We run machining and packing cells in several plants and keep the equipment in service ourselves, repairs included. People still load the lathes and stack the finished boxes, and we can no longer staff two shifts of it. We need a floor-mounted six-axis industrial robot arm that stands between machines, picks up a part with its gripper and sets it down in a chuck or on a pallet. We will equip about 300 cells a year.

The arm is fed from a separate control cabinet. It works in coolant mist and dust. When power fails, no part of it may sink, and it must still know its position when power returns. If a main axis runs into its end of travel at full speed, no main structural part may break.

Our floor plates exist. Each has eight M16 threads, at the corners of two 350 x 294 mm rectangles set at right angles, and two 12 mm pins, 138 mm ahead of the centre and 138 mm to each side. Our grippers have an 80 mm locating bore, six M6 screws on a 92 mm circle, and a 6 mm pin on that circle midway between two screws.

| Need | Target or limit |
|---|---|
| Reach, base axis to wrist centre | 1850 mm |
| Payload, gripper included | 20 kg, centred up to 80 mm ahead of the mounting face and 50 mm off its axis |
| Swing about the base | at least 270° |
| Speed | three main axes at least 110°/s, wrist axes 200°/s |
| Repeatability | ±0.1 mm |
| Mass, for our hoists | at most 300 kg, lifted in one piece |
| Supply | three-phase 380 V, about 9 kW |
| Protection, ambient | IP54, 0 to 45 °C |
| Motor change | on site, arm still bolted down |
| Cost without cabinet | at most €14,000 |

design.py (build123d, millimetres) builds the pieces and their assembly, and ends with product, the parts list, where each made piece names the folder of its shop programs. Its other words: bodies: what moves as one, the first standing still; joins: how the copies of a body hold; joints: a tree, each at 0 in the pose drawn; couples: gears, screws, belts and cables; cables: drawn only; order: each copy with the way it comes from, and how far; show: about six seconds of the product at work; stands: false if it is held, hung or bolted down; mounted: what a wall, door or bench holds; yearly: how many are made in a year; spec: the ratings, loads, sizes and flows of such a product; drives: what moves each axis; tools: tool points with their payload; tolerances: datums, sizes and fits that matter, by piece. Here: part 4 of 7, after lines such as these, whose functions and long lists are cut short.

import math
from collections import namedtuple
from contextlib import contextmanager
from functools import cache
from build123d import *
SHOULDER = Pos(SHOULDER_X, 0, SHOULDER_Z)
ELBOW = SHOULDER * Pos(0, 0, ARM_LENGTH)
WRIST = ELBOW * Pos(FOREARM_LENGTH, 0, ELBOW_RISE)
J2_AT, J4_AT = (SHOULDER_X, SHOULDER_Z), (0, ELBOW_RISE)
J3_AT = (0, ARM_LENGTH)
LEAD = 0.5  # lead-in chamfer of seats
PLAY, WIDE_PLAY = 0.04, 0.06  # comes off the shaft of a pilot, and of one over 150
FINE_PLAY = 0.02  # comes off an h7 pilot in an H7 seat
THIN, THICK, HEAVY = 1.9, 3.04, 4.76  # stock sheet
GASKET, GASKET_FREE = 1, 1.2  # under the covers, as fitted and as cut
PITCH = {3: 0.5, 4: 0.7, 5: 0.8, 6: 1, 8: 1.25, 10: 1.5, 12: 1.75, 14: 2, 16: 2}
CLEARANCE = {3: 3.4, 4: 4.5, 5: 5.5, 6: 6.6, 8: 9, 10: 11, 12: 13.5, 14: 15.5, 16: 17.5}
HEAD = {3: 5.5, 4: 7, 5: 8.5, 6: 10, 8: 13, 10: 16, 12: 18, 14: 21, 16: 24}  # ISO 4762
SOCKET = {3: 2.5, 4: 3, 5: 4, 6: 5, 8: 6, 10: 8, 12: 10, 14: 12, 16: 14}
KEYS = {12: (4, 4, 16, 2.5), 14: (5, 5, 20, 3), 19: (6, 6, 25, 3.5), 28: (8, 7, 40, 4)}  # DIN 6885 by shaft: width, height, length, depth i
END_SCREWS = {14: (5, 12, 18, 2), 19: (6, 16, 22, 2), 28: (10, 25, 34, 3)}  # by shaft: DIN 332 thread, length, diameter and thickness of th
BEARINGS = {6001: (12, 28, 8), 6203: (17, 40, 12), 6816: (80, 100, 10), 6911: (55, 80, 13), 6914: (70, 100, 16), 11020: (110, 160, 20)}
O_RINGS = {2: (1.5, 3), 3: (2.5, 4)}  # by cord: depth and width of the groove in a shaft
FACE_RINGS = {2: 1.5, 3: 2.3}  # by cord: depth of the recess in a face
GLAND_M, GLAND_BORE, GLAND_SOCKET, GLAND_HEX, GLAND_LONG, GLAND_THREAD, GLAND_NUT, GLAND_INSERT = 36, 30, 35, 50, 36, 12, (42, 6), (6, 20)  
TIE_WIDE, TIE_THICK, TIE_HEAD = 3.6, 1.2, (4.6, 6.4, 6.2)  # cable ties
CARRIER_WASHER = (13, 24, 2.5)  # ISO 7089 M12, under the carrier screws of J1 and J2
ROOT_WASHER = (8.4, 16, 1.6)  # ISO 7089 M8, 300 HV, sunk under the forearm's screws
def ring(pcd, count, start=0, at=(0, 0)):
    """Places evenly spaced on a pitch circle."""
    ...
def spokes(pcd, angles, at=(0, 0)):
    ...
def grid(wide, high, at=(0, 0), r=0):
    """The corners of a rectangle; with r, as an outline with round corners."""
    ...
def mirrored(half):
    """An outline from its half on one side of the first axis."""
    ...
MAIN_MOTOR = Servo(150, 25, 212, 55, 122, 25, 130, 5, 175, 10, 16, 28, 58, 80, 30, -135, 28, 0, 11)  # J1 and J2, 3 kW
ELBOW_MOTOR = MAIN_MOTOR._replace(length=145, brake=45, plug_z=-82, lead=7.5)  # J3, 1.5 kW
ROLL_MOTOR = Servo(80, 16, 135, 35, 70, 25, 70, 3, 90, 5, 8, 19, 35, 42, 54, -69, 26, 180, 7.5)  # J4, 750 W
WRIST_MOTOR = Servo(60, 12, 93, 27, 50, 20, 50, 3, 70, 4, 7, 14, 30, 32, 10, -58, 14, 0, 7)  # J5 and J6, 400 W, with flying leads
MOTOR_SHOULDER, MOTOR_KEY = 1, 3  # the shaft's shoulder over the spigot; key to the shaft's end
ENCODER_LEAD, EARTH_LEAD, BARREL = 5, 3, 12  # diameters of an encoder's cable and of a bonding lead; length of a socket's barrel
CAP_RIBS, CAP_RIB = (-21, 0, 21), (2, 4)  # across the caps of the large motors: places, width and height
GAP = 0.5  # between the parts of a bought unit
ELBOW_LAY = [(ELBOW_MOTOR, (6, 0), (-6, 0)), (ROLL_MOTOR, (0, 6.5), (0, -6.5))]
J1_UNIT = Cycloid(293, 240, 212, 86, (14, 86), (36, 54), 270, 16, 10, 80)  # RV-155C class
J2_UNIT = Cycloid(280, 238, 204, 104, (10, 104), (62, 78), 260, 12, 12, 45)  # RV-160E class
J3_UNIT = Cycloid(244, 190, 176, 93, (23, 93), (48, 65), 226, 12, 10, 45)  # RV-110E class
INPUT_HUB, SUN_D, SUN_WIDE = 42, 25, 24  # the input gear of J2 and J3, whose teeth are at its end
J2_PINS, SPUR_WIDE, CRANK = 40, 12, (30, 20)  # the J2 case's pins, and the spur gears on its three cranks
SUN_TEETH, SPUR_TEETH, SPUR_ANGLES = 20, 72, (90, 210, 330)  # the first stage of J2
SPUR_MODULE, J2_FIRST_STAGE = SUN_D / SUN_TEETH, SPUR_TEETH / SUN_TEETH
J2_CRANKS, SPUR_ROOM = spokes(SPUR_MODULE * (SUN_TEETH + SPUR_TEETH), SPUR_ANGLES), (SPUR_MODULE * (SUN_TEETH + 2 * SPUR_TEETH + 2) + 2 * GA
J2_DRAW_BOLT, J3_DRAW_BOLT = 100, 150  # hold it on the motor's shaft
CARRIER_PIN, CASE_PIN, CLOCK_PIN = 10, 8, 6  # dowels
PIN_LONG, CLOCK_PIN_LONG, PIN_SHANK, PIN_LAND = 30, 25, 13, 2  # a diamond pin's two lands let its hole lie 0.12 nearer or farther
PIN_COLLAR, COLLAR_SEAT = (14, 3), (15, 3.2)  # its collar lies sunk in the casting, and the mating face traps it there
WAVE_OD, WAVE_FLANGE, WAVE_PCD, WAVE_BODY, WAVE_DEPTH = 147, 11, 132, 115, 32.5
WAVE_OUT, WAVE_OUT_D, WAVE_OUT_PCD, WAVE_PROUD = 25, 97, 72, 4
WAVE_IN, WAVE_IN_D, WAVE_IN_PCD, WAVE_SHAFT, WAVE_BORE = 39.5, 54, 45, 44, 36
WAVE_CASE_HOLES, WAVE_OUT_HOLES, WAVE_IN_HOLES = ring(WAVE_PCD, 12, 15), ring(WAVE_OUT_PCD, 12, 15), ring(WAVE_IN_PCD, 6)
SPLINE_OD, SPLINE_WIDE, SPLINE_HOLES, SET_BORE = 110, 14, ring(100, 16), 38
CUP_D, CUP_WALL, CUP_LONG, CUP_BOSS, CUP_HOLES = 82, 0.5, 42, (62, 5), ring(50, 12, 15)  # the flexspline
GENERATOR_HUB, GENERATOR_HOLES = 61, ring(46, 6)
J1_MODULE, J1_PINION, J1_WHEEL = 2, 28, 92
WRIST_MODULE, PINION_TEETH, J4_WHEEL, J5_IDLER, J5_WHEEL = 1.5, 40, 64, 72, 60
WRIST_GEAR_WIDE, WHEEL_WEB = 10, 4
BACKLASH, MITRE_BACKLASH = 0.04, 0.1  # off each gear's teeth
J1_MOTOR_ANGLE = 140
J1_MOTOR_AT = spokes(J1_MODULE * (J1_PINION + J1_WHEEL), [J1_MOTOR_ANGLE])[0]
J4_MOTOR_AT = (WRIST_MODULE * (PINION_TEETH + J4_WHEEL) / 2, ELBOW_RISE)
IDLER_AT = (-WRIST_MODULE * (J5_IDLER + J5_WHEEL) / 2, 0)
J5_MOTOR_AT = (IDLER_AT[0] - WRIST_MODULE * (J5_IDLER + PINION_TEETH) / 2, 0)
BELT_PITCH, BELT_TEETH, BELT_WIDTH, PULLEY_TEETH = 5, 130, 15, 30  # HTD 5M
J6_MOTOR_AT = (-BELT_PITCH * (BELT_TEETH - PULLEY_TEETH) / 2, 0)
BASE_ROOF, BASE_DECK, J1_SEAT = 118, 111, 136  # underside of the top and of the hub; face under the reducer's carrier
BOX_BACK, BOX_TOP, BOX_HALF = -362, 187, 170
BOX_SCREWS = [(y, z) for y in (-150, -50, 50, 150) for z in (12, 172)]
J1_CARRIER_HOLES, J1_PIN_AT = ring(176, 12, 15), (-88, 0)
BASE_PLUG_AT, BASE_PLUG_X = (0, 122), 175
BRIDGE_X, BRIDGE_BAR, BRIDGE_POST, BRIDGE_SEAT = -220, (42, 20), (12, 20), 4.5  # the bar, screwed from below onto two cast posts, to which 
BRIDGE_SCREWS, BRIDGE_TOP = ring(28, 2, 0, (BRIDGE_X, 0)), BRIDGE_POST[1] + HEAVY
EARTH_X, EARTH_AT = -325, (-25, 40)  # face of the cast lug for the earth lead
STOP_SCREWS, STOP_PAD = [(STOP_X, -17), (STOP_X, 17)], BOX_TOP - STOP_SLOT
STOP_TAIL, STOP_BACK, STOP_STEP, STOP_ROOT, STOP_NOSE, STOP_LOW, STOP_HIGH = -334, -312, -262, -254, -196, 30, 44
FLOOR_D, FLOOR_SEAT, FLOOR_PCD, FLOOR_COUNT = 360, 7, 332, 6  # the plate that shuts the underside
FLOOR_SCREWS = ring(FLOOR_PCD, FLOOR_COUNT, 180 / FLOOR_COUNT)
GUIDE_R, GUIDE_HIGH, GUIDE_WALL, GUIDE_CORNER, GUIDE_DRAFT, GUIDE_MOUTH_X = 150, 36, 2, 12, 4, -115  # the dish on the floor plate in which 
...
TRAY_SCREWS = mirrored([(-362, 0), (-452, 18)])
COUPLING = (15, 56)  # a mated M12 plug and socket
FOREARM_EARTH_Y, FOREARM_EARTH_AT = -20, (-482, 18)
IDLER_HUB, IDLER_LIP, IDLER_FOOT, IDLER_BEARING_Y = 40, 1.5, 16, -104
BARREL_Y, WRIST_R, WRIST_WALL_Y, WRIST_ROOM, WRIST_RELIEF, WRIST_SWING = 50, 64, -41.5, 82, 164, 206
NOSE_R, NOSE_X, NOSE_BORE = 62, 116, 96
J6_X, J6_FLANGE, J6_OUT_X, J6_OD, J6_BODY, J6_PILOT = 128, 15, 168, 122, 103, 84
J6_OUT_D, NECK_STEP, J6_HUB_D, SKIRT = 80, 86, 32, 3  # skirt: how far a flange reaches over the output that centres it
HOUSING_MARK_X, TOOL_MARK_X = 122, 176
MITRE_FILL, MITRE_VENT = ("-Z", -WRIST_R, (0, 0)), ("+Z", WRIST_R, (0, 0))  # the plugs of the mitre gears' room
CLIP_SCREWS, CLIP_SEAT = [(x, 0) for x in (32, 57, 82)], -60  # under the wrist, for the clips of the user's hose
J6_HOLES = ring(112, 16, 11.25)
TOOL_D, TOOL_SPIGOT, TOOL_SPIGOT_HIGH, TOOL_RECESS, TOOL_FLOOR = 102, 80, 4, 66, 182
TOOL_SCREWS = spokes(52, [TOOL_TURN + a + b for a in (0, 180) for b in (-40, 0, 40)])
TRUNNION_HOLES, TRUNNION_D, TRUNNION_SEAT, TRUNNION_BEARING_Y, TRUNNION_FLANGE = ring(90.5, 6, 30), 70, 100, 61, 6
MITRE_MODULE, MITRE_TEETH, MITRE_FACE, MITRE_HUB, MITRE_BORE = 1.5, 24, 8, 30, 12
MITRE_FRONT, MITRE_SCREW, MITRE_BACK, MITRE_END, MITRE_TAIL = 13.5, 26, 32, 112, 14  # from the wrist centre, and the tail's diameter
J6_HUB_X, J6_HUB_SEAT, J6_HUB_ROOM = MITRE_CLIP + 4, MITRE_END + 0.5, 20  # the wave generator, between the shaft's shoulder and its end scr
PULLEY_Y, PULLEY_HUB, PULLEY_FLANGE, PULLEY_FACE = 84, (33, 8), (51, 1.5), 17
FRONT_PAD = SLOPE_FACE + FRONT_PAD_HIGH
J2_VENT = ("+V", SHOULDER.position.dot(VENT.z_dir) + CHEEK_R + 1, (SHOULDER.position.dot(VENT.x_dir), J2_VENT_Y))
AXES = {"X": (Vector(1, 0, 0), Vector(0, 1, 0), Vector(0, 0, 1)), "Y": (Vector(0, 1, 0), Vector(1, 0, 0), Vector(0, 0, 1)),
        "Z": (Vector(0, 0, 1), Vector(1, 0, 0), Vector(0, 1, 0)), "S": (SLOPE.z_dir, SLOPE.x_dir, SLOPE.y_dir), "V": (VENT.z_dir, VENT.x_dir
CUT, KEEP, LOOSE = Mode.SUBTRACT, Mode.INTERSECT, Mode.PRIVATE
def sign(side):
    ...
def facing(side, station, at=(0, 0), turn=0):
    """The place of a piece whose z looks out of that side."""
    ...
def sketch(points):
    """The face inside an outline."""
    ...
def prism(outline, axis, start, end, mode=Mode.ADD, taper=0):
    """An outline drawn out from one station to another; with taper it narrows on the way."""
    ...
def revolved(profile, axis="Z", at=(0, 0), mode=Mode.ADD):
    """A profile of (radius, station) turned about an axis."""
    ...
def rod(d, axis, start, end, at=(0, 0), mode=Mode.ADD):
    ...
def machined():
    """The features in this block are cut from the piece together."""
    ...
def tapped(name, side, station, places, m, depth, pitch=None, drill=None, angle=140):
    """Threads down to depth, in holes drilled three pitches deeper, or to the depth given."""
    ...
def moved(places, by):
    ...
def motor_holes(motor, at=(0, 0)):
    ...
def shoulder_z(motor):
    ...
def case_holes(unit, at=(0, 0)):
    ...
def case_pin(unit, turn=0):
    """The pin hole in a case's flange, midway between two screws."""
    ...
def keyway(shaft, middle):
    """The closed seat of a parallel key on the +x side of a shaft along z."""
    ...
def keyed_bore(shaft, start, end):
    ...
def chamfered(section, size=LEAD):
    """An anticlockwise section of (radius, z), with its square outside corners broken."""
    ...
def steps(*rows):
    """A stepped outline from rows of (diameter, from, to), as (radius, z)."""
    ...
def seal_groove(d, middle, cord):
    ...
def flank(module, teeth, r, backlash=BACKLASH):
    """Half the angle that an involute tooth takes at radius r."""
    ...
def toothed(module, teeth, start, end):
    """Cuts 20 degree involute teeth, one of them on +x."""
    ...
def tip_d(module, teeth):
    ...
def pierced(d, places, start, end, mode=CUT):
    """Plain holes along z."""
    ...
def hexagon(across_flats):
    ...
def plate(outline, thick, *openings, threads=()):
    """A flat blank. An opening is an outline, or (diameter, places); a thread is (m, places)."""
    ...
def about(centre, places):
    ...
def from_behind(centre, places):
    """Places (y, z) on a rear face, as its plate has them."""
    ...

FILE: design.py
def make_elbow_gasket():
    return plate(grid(*ELBOW_COVER, r=6), GASKET_FREE, from_behind(ELBOW_COVER_AT, ELBOW_WINDOW)[::-1], (CLEARANCE[4], grid(*ELBOW_COVER_PITCH)))


def tongue(x, start, long, way):
    """The corners of a cable tongue that leans to -x as it runs up (way 1) or down (-1), and its holes for ties."""
    lean, half, tip = math.tan(math.radians(TONGUE_LEAN)), TONGUE_WIDE / 2, start + way * long
    ties = [(x - run * lean + side * TIE_PITCH[0] / 2, start + way * run) for run in (long - 12 - k * TIE_PITCH[1] for k in range(3)) for side in (-1, 1)]
    return [(x + half, start), (x + half - long * lean, tip, 3), (x - half - long * lean, tip, 3), (x - half, start)], ties


def elbow_tongue():
    return tongue(2, ELBOW_BRACKET_BASE[1] / 2, ELBOW_TONGUE, 1)


def make_elbow_bracket():
    (blade, ties), base = elbow_tongue(), grid(*ELBOW_BRACKET_BASE, r=4)
    return plate([*base[:3], *blade, base[3]], THICK, (TIE_D, ties), threads=[(3, about(ELBOW_BRACKET_AT, ELBOW_BRACKET_SCREWS))])


def shoulder_bracket_faces():
    """The foot and the tongue with their holes, as (x, z) of the lower arm; each ends where its bend starts."""
    bend, half = BRACKET_TOP - BEND_R - THIN, TONGUE_WIDE / 2
    base = grid(*BRACKET_BASE, BRACKET_AT, 4)
    foot = [*base[:3], (TONGUE_X + half, base[2][1]), (TONGUE_X + half, bend), (TONGUE_X - half, bend), (TONGUE_X - half, base[2][1]), base[3]]
    blade, ties = tongue(TONGUE_X, bend - 4, TONGUE_LONG - BEND_R - THIN - 4, -1)
    return (foot, BRACKET_SCREWS), ([(TONGUE_X - half, bend), *blade[::-1], (TONGUE_X + half, bend)], ties)


def make_shoulder_bracket():
    (foot, screws), (blade, ties) = shoulder_bracket_faces()
    high, bend, outer = BRACKET_FOOT - BRACKET_TONGUE, BRACKET_TOP - BEND_R - THIN, BEND_R + THIN
    with BuildPart() as bracket:
        add(plate(foot, THIN, (CLEARANCE[5], screws)))
        add(Pos(0, 0, high - THIN) * plate(blade, THIN, (TIE_D, ties)))
        prism([(bend, 0), (BRACKET_TOP, 0, outer), (BRACKET_TOP, high, outer), (bend, high), (bend, high - THIN), (bend + BEND_R, high - THIN, BEND_R), (bend + BEND_R, THIN, BEND_R), (bend, THIN)],
              "X", TONGUE_X - TONGUE_WIDE / 2, TONGUE_X + TONGUE_WIDE / 2)
    return bracket.part


def anchor_ties():
    """The tie holes in the cable anchor's leg, as (y, z)."""
    return [(side * TIE_PITCH[0] / 2, -ANCHOR_TIE) for side in (-1, 1)]


def make_cable_anchor():
    """An angle behind the turret's cover; its heel is the origin, and its leg points to -z."""
    with BuildPart() as anchor:
        prism([(ANCHOR_FOOT, 0), (0, 0, ANCHOR_BEND_R + HEAVY), (0, -ANCHOR_LEG), (HEAVY, -ANCHOR_LEG), (HEAVY, -HEAVY, ANCHOR_BEND_R), (ANCHOR_FOOT, -HEAVY)], "Y", -ANCHOR_HIGH / 2, ANCHOR_HIGH / 2)
        add([rod(TIE_D, "X", 0, HEAVY, at, LOOSE) for at in anchor_ties()], mode=CUT)
        with machined():
            tapped("Threads", "+Z", 0, about((ANCHOR_X, ANCHOR_Z), ANCHOR_SCREWS), 4, HEAVY + 2 * PITCH[4])
    return anchor.part


def make_battery_board():
    return plate(grid(*BOARD[:2], r=BOARD_CORNER), BOARD[2], (3.2, grid(*BOARD_PITCH)), (CELL_PEG_D, [peg for at in CELLS for peg in moved(CELL_PEGS, at)]))


# ================================================================ bought pieces
@cache
def make_screw(m, length):
    """ISO 4762."""
    with BuildPart() as screw:
        revolved([(0, -length), (0.4 * m, -length), (m / 2, 0.1 * m - length), (m / 2, 0), (HEAD[m] / 2, 0), (HEAD[m] / 2, 0.9 * m), (HEAD[m] / 2 - 0.1 * m, m), (0, m)])
        prism(hexagon(SOCKET[m]), "Z", 0.45 * m, m, CUT)
    return screw.part


def make_set_screw(m, length):  # also the DIN 906 vent plug, without its taper
    """ISO 4026."""
    with BuildPart() as screw:
        rod(m, "Z", -length, 0)
        prism(hexagon(m / 2), "Z", -length / 2, 0, CUT)
    return screw.part


def make_clinch_stud(m, length):
    """Its head lies flush in the sheet's far face, on z = 0."""
    with BuildPart() as stud:
        rod(m, "Z", 0, length)
        chamfer(stud.edges().group_by(Axis.Z)[-1], LEAD)
    return stud.part


def make_lock_nut(m, across_flats, high, collar, top):
    """ISO 10511."""
    with BuildPart() as nut:
        prism(hexagon(across_flats), "Z", 0, high)
        rod(collar, "Z", high, top)
        pierced(m, [(0, 0)], 0, top)
    return nut.part


def make_diamond_pin(d, long):
    """With z from the underside of its collar. Its head is relieved along x and bears along y only."""
    (collar, thick), tip = PIN_COLLAR, long - PIN_SHANK
    with BuildPart() as pin:
        revolved(chamfered([(0, -PIN_SHANK), *steps((d, -PIN_SHANK, 0), (collar, 0, thick), (d - WIDE_PLAY, thick, tip)), (0, tip)]))
        for way in (-1, 1):
            prism(mirrored([(way * d / 3, 0), (way * PIN_LAND / 2, d / 2), (way * d, d / 2), (way * d, 0)]), "Z", thick, tip, CUT)
    return pin.part


def make_dowel(d, length):
    """ISO 2338."""
    with BuildPart() as pin:
        revolved(chamfered([(0, 0), *steps((d, 0, length)), (0, length)], 0.05 * d))
    return pin.part


def make_screw_plug(size):
    with BuildPart() as plug:
        revolved([(0, -size.length), *steps((size.m, -size.length, 0), (size.head, 0, 3)), (0, 3)])
        prism(hexagon(size.socket), "Z", 3 - size.socket, 3, CUT)
    return plug.part


def make_sealing_ring(size):
    return make_washer(size.m + 0.2, size.ring_d, size.ring)


def make_washer(bore_d, d, thick):
    with BuildPart() as washer:
        revolved(steps((d, 0, thick), (bore_d, thick, 0)))
    return washer.part


def make_toothed_washer(bore_d, d, thick):
    with BuildPart() as washer:
        add(make_washer(bore_d, d, thick))
        pierced(0.14 * d, ring(0.93 * d, 8), 0, thick)
    return washer.part


def make_wave_spring():  # its waves are drawn in straight facets
    """One turn with a gap, about z = 0."""
    (bore_d, d, thick), count = WAVE_SPRING, 8 * WAVE_SPRING_WAVES
    rise = (WAVE_SPRING_HIGH - thick) / 2
    sections = [Rot(0, 0, 360 * k / count) * (Plane.XZ * sketch(grid((d - bore_d) / 2, thick, ((d + bore_d) / 4, rise * math.sin(math.pi * k / 4))))) for k in range(count)]
    with BuildPart() as spring:
        loft(sections, ruled=True)
    return spring.part


def make_end_washer(shaft):
    m, _, d, thick = END_SCREWS[shaft]
    return make_washer(CLEARANCE[m], d, thick)


def make_key(shaft):
    """As it lies in its shaft, with its middle on z = 0."""
    wide, high, long, deep = KEYS[shaft]
    with BuildPart() as key:
        prism(grid(wide, long, r=wide / 2), "X", shaft / 2 - deep, shaft / 2 - deep + high)
    return key.part


def make_circlip(d, clips):
    bottom, thick, wide = clips[d]
    edge = bottom + math.copysign(2 * wide, d - bottom)
    lug = spokes((bottom + edge) / 2 + math.copysign(0.5 * wide, d - bottom), [-90 - 16, -90 + 16])
    with BuildPart() as clip:
        revolved(steps((bottom, 0, thick), (edge, thick, 0)))
        pierced(1.4 * wide, lug, 0, thick, Mode.ADD)
        pierced(0.6 * wide, lug, 0, thick)
        prism([(0, 0), *spokes(3 * d, [-90 - 7, -90 + 7])], "Z", 0, thick, CUT)
    return clip.part


def track(number, play):
    """The parting between a bearing's rings, over its row of balls or rollers, listed upward."""
    d, outside, wide = BEARINGS[number]
    r, rise = d / 2 + 0.16 * (outside - d) + play, 0.15 * (outside - d)
    return [(r, 0), (r, 0.3 * wide - play), (r + rise, 0.3 * wide - play), (r + rise, 0.7 * wide + play), (r, 0.7 * wide + play), (r, wide)]


def make_inner_ring(number):
    d, _, wide = BEARINGS[number]
    with BuildPart() as race:
        revolved([*track(number, 0), (d / 2 + 0.3, wide), (d / 2, wide - 0.3), (d / 2, 0.3), (d / 2 + 0.3, 0)])
    return race.part


def make_outer_ring(number):
    _, d, wide = BEARINGS[number]
    with BuildPart() as race:
        revolved([(d / 2 - 0.3, 0), (d / 2, 0.3), (d / 2, wide - 0.3), (d / 2 - 0.3, wide), *track(number, 0.05)[::-1]])
    return race.part


def make_shaft_seal(d, outside, wide):
    """Type A, 0.2 over its bore and under its shaft; its open side, with the lip, is +z."""
    r, room = d / 2 - 0.1, (outside - d) / 2 + 0.2
    section = [(0.22, 0), (0.93, 0), (1, 0.1), (1, 0.9), (0.93, 1), (0.74, 1), (0.74, 0.28), (0.3, 0.28), (0.32, 0.95), (0.2, 0.95), (0, 0.72), (0.18, 0.28)]
    with BuildPart() as seal:
        revolved([(r + a * room, b * wide) for a, b in section])
    return seal.part


def o_ring_bore(d, cord):
    """Of the ring in a shaft of diameter d."""
    return d - 2 * O_RINGS[cord][0]


def make_o_ring(bore_d, cord):
    with BuildPart() as seal:
        Torus((bore_d + cord) / 2, cord / 2)
    return seal.part


# A servo motor has its flange on z = 0, its shaft along +z and its sockets on +x.
def notched(motor):
    half, notch = motor.frame / 2, motor.corner
    side = [(half, notch - half, 2), (half, half - notch, 2), (half - notch, half - notch, 2)]
    return [(a * c - b * s, a * s + b * c, r) for c, s in ((1, 0), (0, 1), (-1, 0), (0, -1)) for a, b, r in side]


def sockets(motor):
    """Power and encoder socket: the place of its barrel, whose mouth looks along +y, its foot, its top and its width."""
    side, low = motor.frame / 2, min(motor.plug, 20)
    return [(Pos(side + min(motor.plug / 2, 16), 0, motor.plug_z) * Rot(motor.plug_turn, 0, 0), side - 1, side + motor.plug, motor.plug_wide),
            (Pos(side + low / 2, 0, -motor.length - motor.cap / 2), motor.cap_d / 2 - 4, side + low, min(motor.plug_wide, 18))]


def socket(place, foot, top, wide):
    middle, mouth = place.position.X, wide / 2 + BARREL
    d = min(wide - 4, 2 * (top - middle) - 1)
    with BuildPart(mode=LOOSE) as plug:
        prism(grid(wide, wide, r=2), "X", foot - middle, top - middle)
        rod(d, "Y", 0, mouth)
        prism(grid(d / 6, d / 6, (0, d / 2)), "Y", mouth - BARREL / 2, mouth, CUT)  # keyway of the plug
    add(place * plug.part)


def make_motor_stator(motor):
    end = motor.brake - motor.length
    with BuildPart() as stator:
        prism(grid(motor.frame, motor.frame, r=motor.m), "Z", -motor.flange, 0)
        prism(notched(motor), "Z", end, -motor.flange)
        rod(motor.pilot - FINE_PLAY, "Z", 0, motor.spigot)
        chamfer(stator.edges().group_by(Axis.Z)[-1], LEAD)
        socket(*sockets(motor)[0])
        pierced(CLEARANCE[motor.m], motor_holes(motor), -motor.flange, 0)
        revolved([(0, end), *steps((motor.rotor + 2 * GAP, end, -motor.flange - 6), (motor.shaft + 7.2, -motor.flange - 6, motor.spigot)), (0, motor.spigot)], mode=CUT)
    return stator.part


def make_motor_rotor(motor):
    pack, journal = (motor.brake - motor.length + GAP, -motor.flange - 6 - GAP), motor.shaft + 7
    m, length, *_ = END_SCREWS[motor.shaft]
    with BuildPart() as rotor:
        revolved(chamfered([(0, -motor.length - 8), *steps((motor.shaft, -motor.length - 8, pack[0]), (motor.rotor, *pack), (journal, pack[1], shoulder_z(motor)), (motor.shaft, shoulder_z(motor), motor.out)), (0, motor.out)]))
        with machined():
            keyway(motor.shaft, key_z(motor))
        rod(m, "Z", motor.out - length, motor.out, mode=CUT)
    return rotor.part


def key_z(motor):
    return motor.out - MOTOR_KEY - KEYS[motor.shaft][2] / 2


def make_motor_brake(motor):
    with BuildPart() as brake:
        prism(notched(motor), "Z", -motor.length, motor.brake - motor.length)
        pierced(motor.shaft + 0.2, [(0, 0)], -motor.length, 0)
    return brake.part


def make_motor_encoder(motor, ribs=None):
    """ribs: the angle at which they cross its cap, if it has any."""
    back = -motor.length - motor.cap
    with BuildPart() as encoder:
        rod(motor.cap_d, "Z", back, -motor.length)
        fillet(encoder.edges().group_by(Axis.Z)[0], 3)
        for y in CAP_RIBS if ribs is not None else ():
            prism(Rot(0, 0, ribs) * sketch(grid(2 * math.sqrt((motor.cap_d / 2 - 4) ** 2 - y ** 2), CAP_RIB[0], (0, y))), "Z", back, back - CAP_RIB[1])
        socket(*sockets(motor)[1])
        pierced(motor.shaft + 2, [(0, 0)], -motor.length - 9, -motor.length)
    return encoder.part


# A cycloidal unit has the face of its carrier on z = 0.
def carrier_waist(unit):
    return unit.carrier - 16


def make_cycloid_case(unit, seal, room=None):
    """seal: the station of the O-ring on its seat; room: diameter and depth of the recess in which its spur gears run."""
    (start, end), (low, high), waist, pilot = unit.case, unit.flange, carrier_waist(unit) + 0.4, unit.body - FINE_PLAY
    back, recess = (end - room[1], [(room[0], end, end - room[1])]) if room else (end, [])
    with BuildPart() as case:
        revolved(chamfered(steps((pilot, start, low), (unit.od, low, high), (pilot, high, end), *recess, (waist + 12, back, back - 8), (waist, back - 8, start)), 1))
        seal_groove(unit.body, seal, 3)
        pierced(CLEARANCE[unit.m], case_holes(unit), low, high)
        pierced(CASE_PIN, case_pin(unit) + case_pin(unit, 180), low, high)
    return case.part


def make_cycloid_carrier(unit, threads, pin, cranks=()):
    """threads: (m, depth, places) in its face; pin: the place of its dowel; cranks: where its spur gears stand, if they are drawn."""
    shoulder, back = unit.case[0] - 0.2, unit.length - (SPUR_ROOM[1] if cranks else 0)
    with BuildPart() as carrier:
        revolved(chamfered(steps((unit.carrier - FINE_PLAY, 0, shoulder), (carrier_waist(unit), shoulder, back - 7.8), (carrier_waist(unit) + 11.6, back - 7.8, back), (unit.bore, back, 0))))
        pierced(CARRIER_PIN, [pin], 0, 18)
        if cranks:
            pierced(CRANK[0] + 0.4, cranks, back - CRANK[1], back)
        for m, depth, places in threads:
            pierced(m, places, 0, depth)
    return carrier.part


def make_cycloid_gear():  # in one with the end of its crank
    (d, long), back = CRANK, J2_UNIT.length - SPUR_WIDE
    with BuildPart() as gear:
        revolved(chamfered([(0, back - long), *steps((d, back - long, back), (tip_d(SPUR_MODULE, SPUR_TEETH), back, J2_UNIT.length)), (0, J2_UNIT.length)]))
        toothed(SPUR_MODULE, SPUR_TEETH, back, J2_UNIT.length)
    return gear.part


def make_cycloid_input(motor, end, teeth=0):
    """The input gear, with z from the motor's flange. It has no bearing: a draw bolt pulls it against the shoulder of the motor's shaft.
    teeth: how many, if they are drawn."""
    with BuildPart() as gear:
        outside = steps((INPUT_HUB, shoulder_z(motor), end - SUN_WIDE), (tip_d(SPUR_MODULE, teeth) if teeth else SUN_D, end - SUN_WIDE, end))
        revolved(chamfered(outside + steps((CLEARANCE[END_SCREWS[motor.shaft][0]], end, motor.out + 2), (motor.shaft, motor.out + 2, shoulder_z(motor)))))
        keyed_bore(motor.shaft, 0, motor.out + 2)
        if teeth:
            toothed(SPUR_MODULE, teeth, end - SPUR_WIDE - 2, end)
    return gear.part


def make_j1_input():
    face = J1_GEAR_Z + J1_GEAR_RECESS - J1_SEAT
    with BuildPart() as gear:
        revolved(chamfered(steps((J1_UNIT.bore - 0.4, 14, J1_UNIT.length + 0.2), (J1_INPUT_D, J1_UNIT.length + 0.2, face), (J1_INPUT_PILOT - PLAY, face, face + SKIRT), (SLEEVE_D + 4, face + SKIRT, 14))))
        pierced(6, J1_GEAR_HOLES, face - 12, face)
    return gear.part


# A hollow strain-wave unit has the rear face of its flange on z = 0, and its output toward +z.
def make_wave_housing(seal):
    top, pilot = WAVE_OUT - WAVE_PROUD, WAVE_BODY - FINE_PLAY
    with BuildPart() as housing:
        revolved(chamfered(steps((pilot, -WAVE_DEPTH, 0), (WAVE_OD, 0, WAVE_FLANGE), (pilot, WAVE_FLANGE, top), (WAVE_OUT_D + 0.4, top, 2), (WAVE_SHAFT + 0.4, 2, -WAVE_DEPTH))))
        seal_groove(WAVE_BODY, seal, 2)
        pierced(CLEARANCE[5], WAVE_CASE_HOLES, 0, WAVE_FLANGE)
    return housing.part


def make_wave_output():
    with BuildPart() as output:
        revolved(chamfered(steps((WAVE_OUT_D - FINE_PLAY, 2.2, WAVE_OUT), (WAVE_SHAFT + 0.4, WAVE_OUT, 2.2))))
        pierced(5, WAVE_OUT_HOLES, WAVE_OUT - 7.5, WAVE_OUT)
    return output.part


def make_wave_input():
    with BuildPart() as shaft:
        revolved(chamfered(steps((WAVE_IN_D, -WAVE_IN, -WAVE_DEPTH - 0.2), (WAVE_SHAFT, -WAVE_DEPTH - 0.2, WAVE_OUT - 1), (WAVE_BORE, WAVE_OUT - 1, -WAVE_IN))))
        pierced(4, WAVE_IN_HOLES, -WAVE_IN, 5.5 - WAVE_IN)
    return shaft.part


# The J4 set has the rear face of its circular spline on z = 0.
def make_circular_spline():
    with BuildPart() as spline:
        revolved(chamfered(steps((SPLINE_OD - FINE_PLAY, 0, SPLINE_WIDE), (CUP_D + 0.4, SPLINE_WIDE, 0))))
        pierced(CLEARANCE[5], SPLINE_HOLES, 0, SPLINE_WIDE)
    return spline.part


def make_flexspline():
    """A thin cup: it passes torque only, and its teeth slide along the axis, so it leaves the forearm's bearing free."""
    (boss_d, boss), floor = CUP_BOSS, CUP_LONG - SKIRT
    with BuildPart() as cup:
        revolved(steps((CUP_D, 0, floor), (boss_d - FINE_PLAY, floor, CUP_LONG), (SET_BORE, CUP_LONG, CUP_LONG - boss), (boss_d, CUP_LONG - boss, floor - CUP_WALL), (CUP_D - 2 * CUP_WALL, floor - CUP_WALL, 0)))
        pierced(CLEARANCE[5], CUP_HOLES, CUP_LONG - boss, CUP_LONG)
    return cup.part


def make_wave_generator():
    """Its hub is centred on the wheel's shaft, and clamps the inner rings of that shaft's bearings."""
    back, front = J4_INPUT_CLIP - J4_SPLINE_X, SPLINE_WIDE - 1
    with BuildPart() as generator:
        revolved(chamfered(steps((GENERATOR_HUB, back, 1), (CUP_D - 2 * CUP_WALL - 0.4, 1, front), (SET_BORE, front, back + SKIRT + CLAMP_GAP), (J4_INPUT_JOURNAL + FINE_PLAY, back + SKIRT + CLAMP_GAP, back)), 0.3))
        pierced(CLEARANCE[4], GENERATOR_HOLES, back, front)
    return generator.part


# The J6 unit has z from the wrist centre.
def make_j6_housing():
    face, end = J6_X + J6_FLANGE, J6_OUT_X - SKIRT - GAP
    with BuildPart() as housing:
        revolved(chamfered(steps((J6_PILOT, J6_X - 5, J6_X), (J6_OD, J6_X, face), (J6_BODY, face, end), (J6_OUT_D + 0.4, end, face), (J6_HUB_D + 0.4, face, J6_X - 5))))
        pierced(CLEARANCE[4], J6_HOLES, J6_X, face)
    return housing.part


def make_j6_output():
    with BuildPart() as output:
        rod(J6_OUT_D, "Z", J6_X + J6_FLANGE + 0.2, J6_OUT_X)
        chamfer(output.edges(), LEAD)
        pierced(6, TOOL_SCREWS, J6_OUT_X - 12, J6_OUT_X)
    return output.part


def make_j6_input():
    top = J6_X + J6_FLANGE
    with BuildPart() as generator:
        revolved(chamfered(steps((J6_HUB_D, J6_HUB_X, top), (J6_HUB_ROOM, top, J6_HUB_SEAT), (MITRE_TAIL, J6_HUB_SEAT, J6_HUB_X))))
        keyed_bore(MITRE_TAIL, J6_HUB_X, J6_HUB_SEAT)
    return generator.part

def make_mitre_gear():
    """z runs from the apex of its pitch cone; a gap lies on +x."""
    r, slant = MITRE_MODULE * MITRE_TEETH / 2, math.sqrt(0.5)
    toe, back_cone = 1 - MITRE_FACE * slant / r, r / slant

    def on_cone(height, scale=1, aside=0):
        return scale * (r + height * slant), scale * aside, scale * (r - height * slant)

    side = [(back_cone + h * MITRE_MODULE, math.pi * slant / MITRE_TEETH - flank(MITRE_MODULE, MITRE_TEETH / slant, back_cone + h * MITRE_MODULE, MITRE_BACKLASH) + 0.002) for h in (-1.25, -0.6, 0, 0.55, 1.2)]
    rim = [(d * math.cos(a) - back_cone, k * d * math.sin(a)) for k in (1, -1) for d, a in side[::k]]
    gap = loft([Face(Wire.make_polygon([on_cone(h, scale, aside) for h, aside in rim])) for scale in (toe - 0.1, 1.1)], ruled=True, mode=LOOSE)
    blank = [on_cone(h * MITRE_MODULE, scale)[::2] for h, scale in ((-1.5, toe), (1, toe), (1, 1), (-1.5, 1))]
    with BuildPart() as gear:
        revolved([(MITRE_BORE / 2, blank[0][1]), *blank, (MITRE_HUB / 2, blank[-1][1]), (MITRE_HUB / 2, MITRE_BACK), (MITRE_BORE / 2, MITRE_BACK)])
        add([Rot(0, 0, 360 * k / MITRE_TEETH) * gap for k in range(MITRE_TEETH)], mode=CUT)
        keyed_bore(MITRE_BORE, 0, MITRE_BACK)
        rod(4, "X", MITRE_BORE / 2, MITRE_HUB, (0, MITRE_SCREW), CUT)
    return gear.part


def belt_radius():
    return PULLEY_TEETH * BELT_PITCH / (2 * math.pi)


def make_pulley():
    (hub_d, hub), (flange_d, flange), land = PULLEY_HUB, PULLEY_FLANGE, belt_radius() - 0.57
    start, end = hub + flange, hub + flange + PULLEY_FACE
    with BuildPart() as pulley:
        revolved(steps((hub_d, 0, hub), (flange_d, hub, start), (2 * land, start, end), (flange_d, end, end + flange), (MITRE_TAIL, end + flange, 0)))
        pierced(3.4, ring(2 * land - 1, PULLEY_TEETH), start, end)
        keyed_bore(MITRE_TAIL, 0, end + flange)
        rod(5, "X", MITRE_TAIL / 2, hub_d, (0, hub / 2), CUT)
    return pulley.part


def make_belt():
    """Round the origin and the pulley on +x, with its middle on z = 0."""
    r, run = belt_radius(), -J6_MOTOR_AT[0]

    def at(along, inward):
        half, along = divmod(along, run + math.pi * r)
        angle = max(0, along - run) / r
        x, y = min(along, run) + (r - inward) * math.sin(angle), (r - inward) * math.cos(angle)
        return Vector(run - x, -y) if half % 2 else Vector(x, y)

    edges = []
    for middle in ((k + 0.5) * BELT_PITCH for k in range(BELT_TEETH)):
        edges += [Edge.make_three_point_arc(at(middle - 1.45, 0.57), at(middle, 2.5), at(middle + 1.45, 0.57)), Edge.make_line(at(middle + 1.45, 0.57), at(middle + BELT_PITCH - 1.45, 0.57))]
    back = sketch(grid(run + 2 * (r + 1.17), 2 * (r + 1.17), (run / 2, 0), r + 1.17))
    with BuildPart() as belt:
        prism(Face(back.outer_wire(), [Wire(edges)]), "Z", -BELT_WIDTH / 2, BELT_WIDTH / 2)
    return belt.part


def leads_through(lay, start, end):
    """A hole for each lead of a bundle."""
    for motor, power, encoder in lay:
        pierced(motor.lead, [power], start, end)
        pierced(ENCODER_LEAD, [encoder], start, end)


def make_gland(lay, earth=()):  # with the slit insert that its dome nut squeezes round each lead
    with BuildPart() as gland:
        prism(hexagon(GLAND_HEX), "Z", 0, 8)
        revolved([(0, -GLAND_THREAD), *steps((GLAND_M, -GLAND_THREAD, 0)), (GLAND_HEX / 2 - 0.5, 0), (GLAND_HEX / 2 - 0.5, 22, 20), (GLAND_SOCKET / 2 + 3, GLAND_LONG, 2), (0, GLAND_LONG)])
        pierced(GLAND_BORE, [(0, 0)], -GLAND_THREAD, GLAND_INSERT[0])
        pierced(GLAND_SOCKET, [(0, 0)], GLAND_INSERT[1], GLAND_LONG)
        leads_through(lay, *GLAND_INSERT)
        for at in earth:
            pierced(EARTH_LEAD, [at], *GLAND_INSERT)
    return gland.part


def make_gland_nut():
    with BuildPart() as nut:
        prism(hexagon(GLAND_NUT[0]), "Z", -GLAND_NUT[1], 0)
        pierced(GLAND_M, [(0, 0)], -GLAND_NUT[1], 0)
    return nut.part


def make_grommet():
    """Blind, with its skin pierced for each lead; -z is outside."""
    hole, bore_d, d, lip = GROMMET
    with BuildPart() as grommet:
        revolved([(0, -lip), *steps((d, -lip, 0), (hole, 0, THIN), (d, THIN, THIN + lip), (bore_d, THIN + lip, 0.8 - lip)), (0, 0.8 - lip)])
        leads_through(ELBOW_LAY, -lip, 0)
    return grommet.part


def make_cable_bush(sleeve_d, sleeve_bore, bore_d):
    """Lines a sleeve's end, on which its round lip lies at z = 0."""
    r, seat, lip = bore_d / 2, (sleeve_bore + BUSH_PRESS) / 2, sleeve_d / 2 - 1.5
    with BuildPart() as bush:
        revolved([(r + LEAD, -BUSH_LONG), (seat - LEAD, -BUSH_LONG), (seat, 2 - BUSH_LONG), (seat, 0), (lip, 0), (lip, 0.8 * (lip - r), 0.2 * (lip - r)), (r, 0.8 * (lip - r), 0.75 * (lip - r)), (r, 2 - BUSH_LONG)])
    return bush.part


def make_coupling(lead):  # plug and socket as one piece
    (d, long), grip = COUPLING, lead / 2 + 1.5
    half = [(d / 2, 7), (d / 2 - 1, 8), (d / 2 - 1, long / 2 - 8), (grip, long / 2), (lead / 2, long / 2), (lead / 2, long / 2 - 1), (0, long / 2 - 1)]
    with BuildPart() as coupling:
        revolved(mirrored(half))
    return coupling.part


def make_arm_coupling():  # plug and socket as one piece
    """The socket's ears lie on z = 0; the plug is pulled off toward +z."""
    (wide, high, long), (span, ear, thick) = ARM_PLUG, ARM_PLUG_EARS
    front = long - ARM_PLUG_BACK
    with BuildPart() as coupling:
        prism(grid(wide, high, r=3), "Z", -ARM_PLUG_BACK, front / 2)
        prism(grid(wide - 3, high - 3, r=2), "Z", front / 2, front)
        prism(grid(14, 4, (0, high / 2)), "Z", front / 4, front - 4)  # latch
        prism(grid(span, ear, r=3), "Z", 0, thick)
        pierced(CLEARANCE[4], ring(ARM_PLUG_PITCH, 2), 0, thick)
    return coupling.part


def make_tie(bundle, web, thick):
    """A cable tie, closed round a bundle along z and round the web that it lies on, whose face is y = 0."""
    def loop(grow):
        a, r = web / 2 + grow, bundle / 2 + grow
        return [(-a, -thick - grow, grow), (a, -thick - grow, grow), (a, 0), (r, 0.3 * bundle), (r, bundle + grow, r), (-r, bundle + grow, r), (-r, 0.3 * bundle), (-a, 0)]

    with BuildPart() as tie:
        prism(loop(TIE_THICK), "Z", -TIE_WIDE / 2, TIE_WIDE / 2)
        prism(grid(*TIE_HEAD[:2], (-(bundle + TIE_HEAD[0] + TIE_THICK) / 2, bundle / 2), 1), "Z", -TIE_HEAD[2] / 2, TIE_HEAD[2] / 2)
        prism(loop(0), "Z", -TIE_WIDE, TIE_WIDE, CUT)
    return tie.part


def make_connector():
    long, wide, high = CONNECTOR
    with BuildPart() as housing:
        prism(grid(long, wide, r=4), "Z", 0, CONNECTOR_FOOT)
        prism(grid(long - 22, wide, r=5), "Z", CONNECTOR_FOOT, high)
        prism(grid(CONNECTOR_CUT[0] - 3, CONNECTOR_CUT[1] - 1, r=3), "Z", -CONNECTOR_BACK, 0)
        prism(grid(long - 30, wide - 8, r=3), "Z", high - 14, high, CUT)
        pierced(2.5, [(x, y) for x in range(-44, 45, 8) for y in (-9, 0, 9)], high - 14, high - 4, Mode.ADD)
        add([rod(7, "Y", k * wide / 2, k * (wide / 2 + 5), (x, high - 10), LOOSE) for k in (-1, 1) for x in (-35, 35)])  # studs of the hood's levers
        pierced(CLEARANCE[4], grid(*CONNECTOR_PITCH), 0, CONNECTOR_FOOT)
    return housing.part


def make_connector_gasket():
    return plate(grid(*CONNECTOR[:2], r=4), GASKET_FREE, grid(*CONNECTOR_CUT, r=3), (CLEARANCE[4], grid(*CONNECTOR_PITCH)))


def make_standoff():
    with BuildPart() as standoff:
        prism(hexagon(5.5), "Z", 0, STANDOFF)
        pierced(3, [(0, 0)], 0, STANDOFF)
    return standoff.part


def make_ring_terminal():
    with BuildPart() as terminal:
        rod(9.5, "Z", 0, 1)
        prism(grid(12, 4, (6, 0)), "Z", 0, 1)
        rod(5.6, "X", 8, 20, (0, 2.9))
        pierced(5.3, [(0, 0)], 0, 1)
    return terminal.part


# ================================================================ places
GROUND = Location()
J1_PLACE, J2_PLACE, J3_PLACE = facing("+Z", J1_SEAT), facing("-Y", J2_FACE, J2_AT), ELBOW * facing("+Y", J3_FACE, turn=180)
J4_PLACE, J5_PLACE, J6_PLACE = ELBOW * facing("+X", J4_SEAT, J4_AT), WRIST * facing("+Y", J5_UNIT_Y), WRIST * facing("+X", 0)
J1_MOTOR, J2_MOTOR, J3_MOTOR = facing("-Z", J1_MOTOR_Z, J1_MOTOR_AT, -90), facing("-Y", CHEEK_FAR, J2_AT, 180), ELBOW * facing("-Y", J3_MOTOR_Y, turn=90)
J4_MOTOR = ELBOW * facing("+X", J4_MOTOR_X, J4_MOTOR_AT, 90)
J5_PLATE, J6_PLATE = WRIST * facing("-Y", J5_MOTOR_Y, J5_MOTOR_AT), WRIST * facing("+Y", BELT_CASE_Y, J6_MOTOR_AT)
J5_MOTOR, J6_MOTOR = J5_PLATE * Rot(0, 0, 90), J6_PLATE * Rot(0, 0, 90)
# What turns is set so that a tooth of one gear stands in a gap of the next.
J1_ROTOR, J1_INPUT = facing("-Z", J1_MOTOR_Z, J1_MOTOR_AT, -J1_MOTOR_ANGLE - 180 / J1_PINION), J1_PLACE * Rot(0, 0, J1_MOTOR_ANGLE)
J4_INPUT, J5_INPUT, J5_ROTOR = J4_PLACE * Rot(0, 0, 180 / J4_WHEEL), J5_PLACE * Rot(0, 0, 180 / J5_WHEEL), J5_PLATE * Rot(0, 0, 180 / PINION_TEETH)
CROSS_SHAFT, J6_INPUT = WRIST * facing("+Y", 0), J6_PLACE * Rot(0, 0, 180 / MITRE_TEETH)
CENTRE_GEAR, IDLER = J1_INPUT * Pos(0, 0, J1_GEAR_Z - J1_SEAT), WRIST * facing("-Y", IDLER_BEARING_Y, IDLER_AT)
J4_WHEEL_PLACE, J5_WHEEL_PLACE = J4_INPUT * Pos(0, 0, J4_GEAR_X - J4_SEAT), J5_INPUT * Pos(0, 0, -WAVE_IN - WHEEL_WEB)
J4_SET, J4_HUB, J4_CLAMP = (ELBOW * facing("+X", x, J4_AT) for x in (J4_SPLINE_X, J4_HUB_X, J4_CLAMP_X))
J4_GENERATOR, J4_INPUT_BEARINGS = J4_INPUT * Pos(0, 0, J4_SPLINE_X - J4_SEAT), [ELBOW * facing("+X", J4_INPUT_X + k * J4_INPUT_WIDE, J4_AT) for k in (0, 1)]
J4_SLEEVE, J3_STOP_PLACE = J4_CLAMP * facing("-Z", J4_WEB_X - J4_CLAMP_X), SHOULDER * facing("+Y", J3_PAD_Y, J3_STOP_AT)
J3_BUFFERS = [J3_STOP_PLACE * facing(side, sign(side) * J3_POST[0] / 2, (0, J3_BUFFER_Z), 90) for side in ("-X", "+X")]
J2_INPUT_END, J3_INPUT_END = CHEEK_FAR - J2_FACE + J2_UNIT.length, J3_MOTOR_Y - J3_FACE
J2_GEARS = {n: J2_PLACE * Pos(at) * Rot(0, 0, (angle + angle / J2_FIRST_STAGE + 180 / SPUR_TEETH) % (360 / SPUR_TEETH)) for n, (at, angle) in enumerate(zip(J2_CRANKS, SPUR_ANGLES), 1)}
MOTOR_PULLEY, SHAFT_PULLEY = J6_PLATE * Pos(0, 0, PULLEY_Y - BELT_CASE_Y), CROSS_SHAFT * Pos(0, 0, PULLEY_Y)
# A cover's place is its inner face, on its gasket.
PLATE_X, LID_Y, ELBOW_LID_X = BOX_BACK - GASKET, COVER_Y - GASKET, ELBOW_BOX_BACK - GASKET
REAR_FACE, BOARD_PLACE = PLATE_X - HEAVY, facing("+X", PLATE_X + STANDOFF, BOARD_AT)
CONNECTORS = [facing("-X", REAR_FACE - GASKET, at) for at in (POWER_AT, SIGNAL_AT)]
BASE_LID, ELBOW_REAR_LID = facing("-X", PLATE_X, REAR_PLATE_AT, 180), ELBOW * facing("-X", ELBOW_LID_X, ELBOW_COVER_AT, 180)
TURRET_LID, MOTOR_LID, ELBOW_LID = facing("-Y", LID_Y, TURRET_GLAND_AT), facing("+Y", -LID_Y, MOTOR_GLAND_AT), ELBOW * facing("-Y", ELBOW_BOX_NEAR - GASKET, ELBOW_GLAND_AT)
FOREARM_LID, TRAY_PLACE, ARM_PLUG_PLACE = WRIST * facing("+Y", LEAD_HATCH_Y + GASKET, LEAD_HATCH_AT), WRIST * facing("+Y", TRAY_Y), facing("-Y", ARM_PLUG_Y, ARM_PLUG_AT)
BUFFERS = [facing("+Z", REAR_BUFFER_Z, REAR_BUFFER_AT), facing("+S", FRONT_PAD, FRONT_BUFFER_AT)]
DRAIN, VENTS = facing("+X", BASE_PLUG_X, BASE_PLUG_AT), [facing(*J1_VENT), facing(*J2_VENT), ELBOW * facing(*J3_VENT), ELBOW * facing(*J4_VENT), WRIST * facing(*MITRE_VENT)]
MITRE_PLUG = WRIST * facing(*MITRE_FILL)
PLUGS = [SHOULDER * facing("-Y", SHOULDER_FLOOR + 2, SHOULDER_PLUG_AT), SHOULDER * facing("-Y", ELBOW_FLOOR, ELBOW_PLUG_AT), WRIST * facing("-Y", GEAR_LOBE_Y - 4, GEAR_PLUG_AT), ELBOW * facing(*J4_FILL)]
J1_SEAL, J2_SEAL, J3_SEAL, J4_SEAL, J5_SEAL = J1_UNIT.flange[0] - 6, J2_UNIT.flange[1] + 6, J3_UNIT.flange[1] + 6, -6, WAVE_FLANGE + 5  # stations of the O-rings
# The earth terminals of each body; a terminal's barrel lies along its x.
STUDS = {
    "base": [facing("-X", EARTH_X, EARTH_AT, -90)],
    "turret": [facing("-Y", TURRET_EARTH_Y, TURRET_EARTH_AT)],
    "lower arm": [SHOULDER * facing("-Y", ARM_EARTH_Y, at, turn) for at, turn in zip(ARM_EARTH_AT, (-90, 90))],
    "elbow": [ELBOW * facing("-X", ELBOW_EARTH_X, at, turn) for at, turn in zip(ELBOW_EARTH_AT, (120, 90))],
    "forearm": [WRIST * facing("+Y", FOREARM_EARTH_Y, FOREARM_EARTH_AT, 180)]}
TERMINALS = [place for places in STUDS.values() for place in places]


def up(z):
    return Pos(0, 0, z)


def under(lid):
    """The place of the gasket that a cover squeezes."""
    return lid * up(-(GASKET + GASKET_FREE) / 2)


def in_recess(place, cord, way=1):
    """An O-ring that is squeezed against the face of a bought unit."""
    return place * up(way * FACE_RINGS[cord] / 2)


def seats(frame, side, station, places=((0, 0),)):
    return [frame * facing(side, station, at) for at in places]


def motor_seats(frame, motor):
    return seats(frame, "-Z", -motor.flange, motor_holes(motor))


def end_seat(motor, station):
    return station + END_SCREWS[motor.shaft][3]


def on_terminals(body):
    return [place * up(1 + EARTH_WASHER[2]) for place in STUDS[body]]


def on_washers(places, washer=CARRIER_WASHER):
    return [place * up(washer[2]) for place in places]


J1_WASHERS, J2_WASHERS = seats(GROUND, "-Z", BASE_DECK, J1_CARRIER_HOLES), seats(SHOULDER, "+Y", J2_SCREW_SEAT, J2_CARRIER_HOLES)
ROOT_WASHERS, GUIDE_WASHERS = seats(WRIST, "+X", ROOT_X + ROOT_SEAT, ROOT_HOLES), seats(GROUND, "+Z", FLOOR_SEAT + GUIDE_WALL, GUIDE_STUDS)
# Cap screws, class 12.9, set with medium thread lock where the name says so: thread, length, the body that they belong to, and where their heads lie.
# Torques in N m. With the head on steel: M4 3.5, M5 8, M6 11 (9 kN), M8 33 (24 kN; on the forearm's washers 27, 20 kN), M10 55, M12 90, M14 170 (70 kN), M16 180.
# With the head on aluminium or sheet, or over a gasket: M3 0.8, M4 2, M5 4, M10 35. On nylon: M3 0.4, M4 1. The loop guide's lock nuts are run down until their washers seat.
SCREWS = {
    "J1 carrier screw": (12, 50, "base", on_washers(J1_WASHERS)),
    "J1 sleeve screw": (5, 12, "base", seats(GROUND, "-Z", BASE_DECK - SLEEVE_FLANGE[1], SLEEVE_HOLES)),
    "Floor plate screw": (4, 8, "base", seats(GROUND, "-Z", FLOOR_SEAT - THIN, FLOOR_SCREWS)),
    "Stop block screw": (16, 50, "base", seats(GROUND, "+Z", STOP_PAD + STOP_LOW, STOP_SCREWS)),
    "Tie bar screw": (4, 20, "base", seats(GROUND, "-Z", BRIDGE_SEAT, BRIDGE_SCREWS)),
    "Connector plate screw": (5, 12, "base", seats(GROUND, "-X", REAR_FACE, BOX_SCREWS)),
    "Connector screw": (4, 10, "base", seats(GROUND, "-X", REAR_FACE - GASKET - CONNECTOR_FOOT, CONNECTOR_SCREWS)),
    "Standoff screw": (3, 8, "base", seats(GROUND, "-X", REAR_FACE, BOARD_POSTS)),
    "Board screw": (3, 6, "base", seats(BOARD_PLACE, "+Z", BOARD[2], grid(*BOARD_PITCH))),
    "Earth screw": (5, 8, "base", on_terminals("base")),
    "J1 case screw": (10, 35, "turret", seats(J1_PLACE, "+Z", J1_UNIT.flange[1], case_holes(J1_UNIT))),
    "J1 ring screw": (10, 70, "turret", seats(GROUND, "-Z", RING_SCREW_SEAT, RING_HOLES)),
    "Arm coupling screw": (4, 10, "turret", seats(GROUND, "-Y", ARM_PLUG_Y - ARM_PLUG_EARS[2], ARM_PLUG_SCREWS)),
    "J1 motor screw": (10, 30, "turret", motor_seats(J1_MOTOR, MAIN_MOTOR)),
    "Centre gear screw": (6, 20, "J1 input", seats(CENTRE_GEAR, "+Z", J1_GEAR_WIDE, J1_GEAR_HOLES)),
    "J1 pinion screw, thread lock": (*END_SCREWS[MAIN_MOTOR.shaft][:2], "J1 rotor", seats(J1_ROTOR, "+Z", end_seat(MAIN_MOTOR, MAIN_MOTOR.out + 0.5))),
    "Turret cover screw": (4, 8, "turret", seats(GROUND, "-Y", LID_Y - THIN, TURRET_COVER_SCREWS)),
    "Anchor screw": (4, 6, "turret", seats(GROUND, "-Y", LID_Y - THIN, ANCHOR_SCREWS)),
    "Turret gland screw": (4, 8, "turret", seats(MOTOR_LID, "+Z", THIN, grid(*GLAND_PITCH))),
    "Rear buffer screw": (BUFFER_M, 10, "turret", seats(BUFFERS[0], "+Z", BUFFER_SEAT, grid(*BUFFER_PITCH))),
    "Front buffer screw": (BUFFER_M, 10, "turret", seats(BUFFERS[1], "+Z", BUFFER_SEAT, grid(*BUFFER_PITCH))),
    "Turret earth screw": (5, 8, "turret", on_terminals("turret")),
    "J2 carrier screw": (12, 40, "turret", on_washers(J2_WASHERS)),
    "J2 motor screw": (10, 35, "turret", motor_seats(J2_MOTOR, MAIN_MOTOR)),
    "J2 draw bolt, thread lock": (END_SCREWS[MAIN_MOTOR.shaft][0], J2_DRAW_BOLT, "J2 rotor", seats(J2_MOTOR, "+Z", J2_INPUT_END)),
    "J2 case screw": (12, 40, "lower arm", seats(J2_PLACE, "-Z", J2_UNIT.flange[0], case_holes(J2_UNIT))),
    "Arm earth screw": (5, 8, "lower arm", on_terminals("lower arm")),
    "J3 stop screw": (16, 30, "lower arm", seats(J3_STOP_PLACE, "+Z", J3_STOP_SEAT, J3_STOP_SCREWS)),
    "J3 buffer screw": (4, 10, "lower arm", [seat for place in J3_BUFFERS for seat in seats(place, "+Z", J3_BUFFER_SEAT, J3_BUFFER_SCREWS)]),

    "Shoulder bracket screw, thread lock": (5, 8, "lower arm", seats(SHOULDER, "-Y", BRACKET_FOOT - THIN, BRACKET_SCREWS)),
    "Hatch screw, thread lock": (4, 8, "lower arm", seats(SHOULDER, "-Y", HATCH_Y - THIN, HATCH_SCREWS)),
    "Elbow bracket screw": (3, 12, "lower arm", seats(SHOULDER, "-Y", ELBOW_BRACKET_SEAT, ELBOW_BRACKET_SCREWS)),
    "J3 large screw": (14, 50, "lower arm", seats(ELBOW, "-Y", ELBOW_FLOOR - HEAVY, J3_BIG_HOLES)),
    "J3 small screw": (8, 45, "lower arm", seats(ELBOW, "-Y", ELBOW_FLOOR - HEAVY, J3_SMALL_HOLES)),
    "J3 case screw": (10, 40, "elbow", seats(J3_PLACE, "-Z", J3_UNIT.flange[0], case_holes(J3_UNIT))),
    "J3 motor screw": (10, 35, "elbow", motor_seats(J3_MOTOR, ELBOW_MOTOR)),
    "J3 draw bolt, thread lock": (END_SCREWS[ELBOW_MOTOR.shaft][0], J3_DRAW_BOLT, "J3 rotor", seats(J3_MOTOR, "+Z", J3_INPUT_END)),
    "Elbow earth screw": (5, 8, "elbow", on_terminals("elbow")),
    "J4 reducer screw": (5, 20, "elbow", seats(J4_PLACE, "+Z", WAVE_FLANGE, WAVE_CASE_HOLES)),
    "J4 spline screw": (5, 25, "elbow", seats(J4_SET, "+Z", SPLINE_WIDE, SPLINE_HOLES)),
    "J4 ring screw": (6, 25, "elbow", seats(J4_CLAMP, "+Z", J4_RING_SEAT, J4_RING_HOLES)),
    "J4 motor screw": (5, 16, "elbow", motor_seats(J4_MOTOR, ROLL_MOTOR)),
    "Elbow gland screw": (4, 8, "elbow", seats(ELBOW_LID, "+Z", THIN, grid(*GLAND_PITCH))),
    "Elbow cover screw": (4, 8, "elbow", seats(ELBOW, "-X", ELBOW_LID_X - THIN, grid(*ELBOW_COVER_PITCH, ELBOW_COVER_AT))),
    "J4 generator screw": (4, 25, "J4 input", seats(J4_GENERATOR, "+Z", SPLINE_WIDE - 1, GENERATOR_HOLES)),
    "J4 pinion screw, thread lock": (*END_SCREWS[ROLL_MOTOR.shaft][:2], "J4 rotor", seats(J4_MOTOR, "+Z", end_seat(ROLL_MOTOR, ROLL_MOTOR.out + 0.5))),
    "J4 flexspline screw": (5, 12, "forearm", seats(J4_SET, "-Z", CUP_LONG - CUP_BOSS[1], CUP_HOLES)),
    "J4 sleeve screw": (4, 12, "forearm", seats(J4_SLEEVE, "-Z", -J4_SLEEVE_FLANGE[1], J4_SLEEVE_HOLES)),
    "J4 flange screw": (6, 30, "forearm", seats(J4_CLAMP, "+Z", J4_FLANGE_X + J4_REGISTER[1] - J4_CLAMP_X, J4_FLANGE_HOLES)),
    "Forearm screw": (8, 40, "forearm", on_washers(ROOT_WASHERS, ROOT_WASHER)),
    "Forearm tray screw": (4, 8, "forearm", seats(TRAY_PLACE, "+Z", THIN, TRAY_SCREWS)),
    "Forearm earth screw": (5, 8, "forearm", on_terminals("forearm")),
    "Forearm hatch screw": (4, 8, "forearm", seats(FOREARM_LID, "+Z", THIN, LEAD_HATCH_SCREWS)),
    "J5 reducer screw": (5, 20, "forearm", seats(J5_PLACE, "-Z", 0, WAVE_CASE_HOLES)),
    "Idler screw": (6, 40, "forearm", seats(IDLER, "+Z", 2 * BEARINGS[6001][2] + 1.6)),
    "J5 motor screw": (4, 14, "forearm", motor_seats(J5_MOTOR, WRIST_MOTOR)),
    "J6 motor screw": (4, 12, "forearm", motor_seats(J6_MOTOR, WRIST_MOTOR)),
    "J5 flange screw": (4, 14, "forearm", seats(J5_PLATE, "+Z", J5_FLANGE_THICK, J5_FLANGE_SCREWS)),
    "J6 plate screw": (4, 10, "forearm", seats(J6_PLATE, "+Z", HEAVY, MOTOR_PLATE_SCREWS)),
    "Gear cover screw": (4, 25, "forearm", seats(WRIST, "-Y", GEAR_RIM_Y + 3, GEAR_COVER_SCREWS)),
    "Gear vent screw": (3, 6, "forearm", seats(WRIST, "+Z", GEAR_VENT_Z, [GEAR_VENT_AT])),
    "Belt cover screw": (4, 14, "forearm", seats(WRIST, "+Y", BELT_CASE_Y + GASKET + 6, BELT_COVER_SCREWS)),
    "J5 wheel screw": (4, 8, "J5 input", seats(J5_WHEEL_PLACE, "-Z", 0, WAVE_IN_HOLES)),
    "J5 pinion screw, thread lock": (*END_SCREWS[WRIST_MOTOR.shaft][:2], "J5 rotor", seats(J5_ROTOR, "+Z", end_seat(WRIST_MOTOR, J5_PINION_END))),
    "J5 output screw": (5, 16, "wrist", seats(WRIST, "+Y", WRIST_WALL_Y, WAVE_OUT_HOLES)),
    "Trunnion screw": (4, 16, "wrist", seats(WRIST, "+Y", BARREL_Y + TRUNNION_FLANGE, TRUNNION_HOLES)),
    "J6 reducer screw": (4, 35, "wrist", seats(J6_PLACE, "+Z", J6_X + J6_FLANGE, J6_HOLES)),
    "Wrist zero mark": (4, 5, "wrist", seats(J6_PLACE, "+Y", NOSE_R - 0.5, [(0, HOUSING_MARK_X)])),
    "Wrist clip screw": (4, 6, "wrist", seats(WRIST, "-Z", CLIP_SEAT, CLIP_SCREWS)),
    "J6 input screw, thread lock": (*END_SCREWS[MITRE_TAIL][:2], "J6 input", seats(J6_INPUT, "+Z", J6_HUB_SEAT + END_SCREWS[MITRE_TAIL][3])),
    "Tool flange screw": (6, 25, "flange", seats(J6_PLACE, "+Z", TOOL_FLOOR, TOOL_SCREWS)),
    "Flange zero mark": (4, 5, "flange", seats(J6_PLACE, "+Y", TOOL_D / 2 - 0.5, [(0, TOOL_MARK_X)])),
}
J1_THREADS, J2_THREADS, J3_THREADS = [(12, 26, J1_CARRIER_HOLES)], [(12, 21, J2_CARRIER_HOLES)], [(14, 20, J3_BIG_HOLES), (8, 15, J3_SMALL_HOLES)]


def radial(frame, side, station, places):
    """Seats whose x points away from the frame's axis."""
    middle = (frame * facing(side, station)).position
    return [Plane(place.position, x_dir=place.position - middle, z_dir=place.z_axis.direction).location for place in seats(frame, side, station, places)]


PINS = {
    "J1 carrier dowel": (CARRIER_PIN, PIN_LONG, "base", radial(GROUND, "+Z", J1_SEAT, [J1_PIN_AT]), "Base"),
    "J1 case dowel": (CASE_PIN, PIN_LONG, "turret", radial(J1_PLACE, "+Z", J1_UNIT.flange[0], case_pin(J1_UNIT)), "J1 ring"),
    "J2 carrier dowel": (CARRIER_PIN, PIN_LONG, "turret", radial(SHOULDER, "-Y", J2_FACE, [J2_PIN_AT]), "Turret"),
    "J2 case dowel": (CASE_PIN, PIN_LONG, "lower arm", radial(J2_PLACE, "-Z", J2_UNIT.flange[1], case_pin(J2_UNIT)), "Lower arm"),
    "J3 carrier dowel": (CARRIER_PIN, PIN_LONG, "lower arm", radial(ELBOW, "+Y", J3_FACE, about(J3_AT, [J3_PIN_AT])), "Lower arm"),
    "J3 case dowel": (CASE_PIN, PIN_LONG, "elbow", radial(J3_PLACE, "-Z", J3_UNIT.flange[1], case_pin(J3_UNIT, 180)), "Elbow housing"),
    "J1 ring dowel": (CLOCK_PIN, CLOCK_PIN_LONG, "turret", radial(GROUND, "-Z", RING_TOP, [RING_PIN_AT]), "Turret"),
    "Forearm dowel": (CLOCK_PIN, CLOCK_PIN_LONG, "forearm", radial(WRIST, "-X", ROOT_X, [ROOT_PIN_AT]), "Forearm")}
# Round dowels, placed by their outer ends.
DOWELS = {"Gear cover dowel": (GEAR_COVER_PIN, 28, "forearm", seats(WRIST, "-Y", GEAR_RIM_Y, GEAR_COVER_PINS), "Forearm")}
FASTENERS = {**SCREWS, **PINS, **DOWELS}


def screws(name):
    m, length, _, places = SCREWS[name]
    return [place * make_screw(m, length) for place in places]


def dowels(name):
    d, length, _, places, *_ = FASTENERS[name]
    pin = up(-COLLAR_SEAT[1]) * make_diamond_pin(d, length) if name in PINS else up(-length) * make_dowel(d, length)
    return [place * pin for place in places]


# ---------------------------------------------------------------- harness
def leg(body, frame, *points):
    """Points (x, y, z, heading) of a run on one body; a heading is a side or a vector."""
    return [(body, frame.position + Vector(x, y, z), (AXES[way[-1]][0] * sign(way) if isinstance(way, str) else Vector(way)).normalized()) for x, y, z, way in points]


def lay(points):
    """A bundle's section at each point of its way, with z against its heading: it keeps its lay round the bends."""
    heading, side = Vector(1, 0, 0), Vector(0, 1, 0).rotate(Axis.X, -LOOP_ROLL)
    for _, at, way in points:
        if heading.cross(way).length > 1e-6:
            side = side.rotate(Axis((0, 0, 0), heading.cross(way)), heading.get_angle(way))
        heading = way
        yield Plane(at, x_dir=side, z_dir=-way)
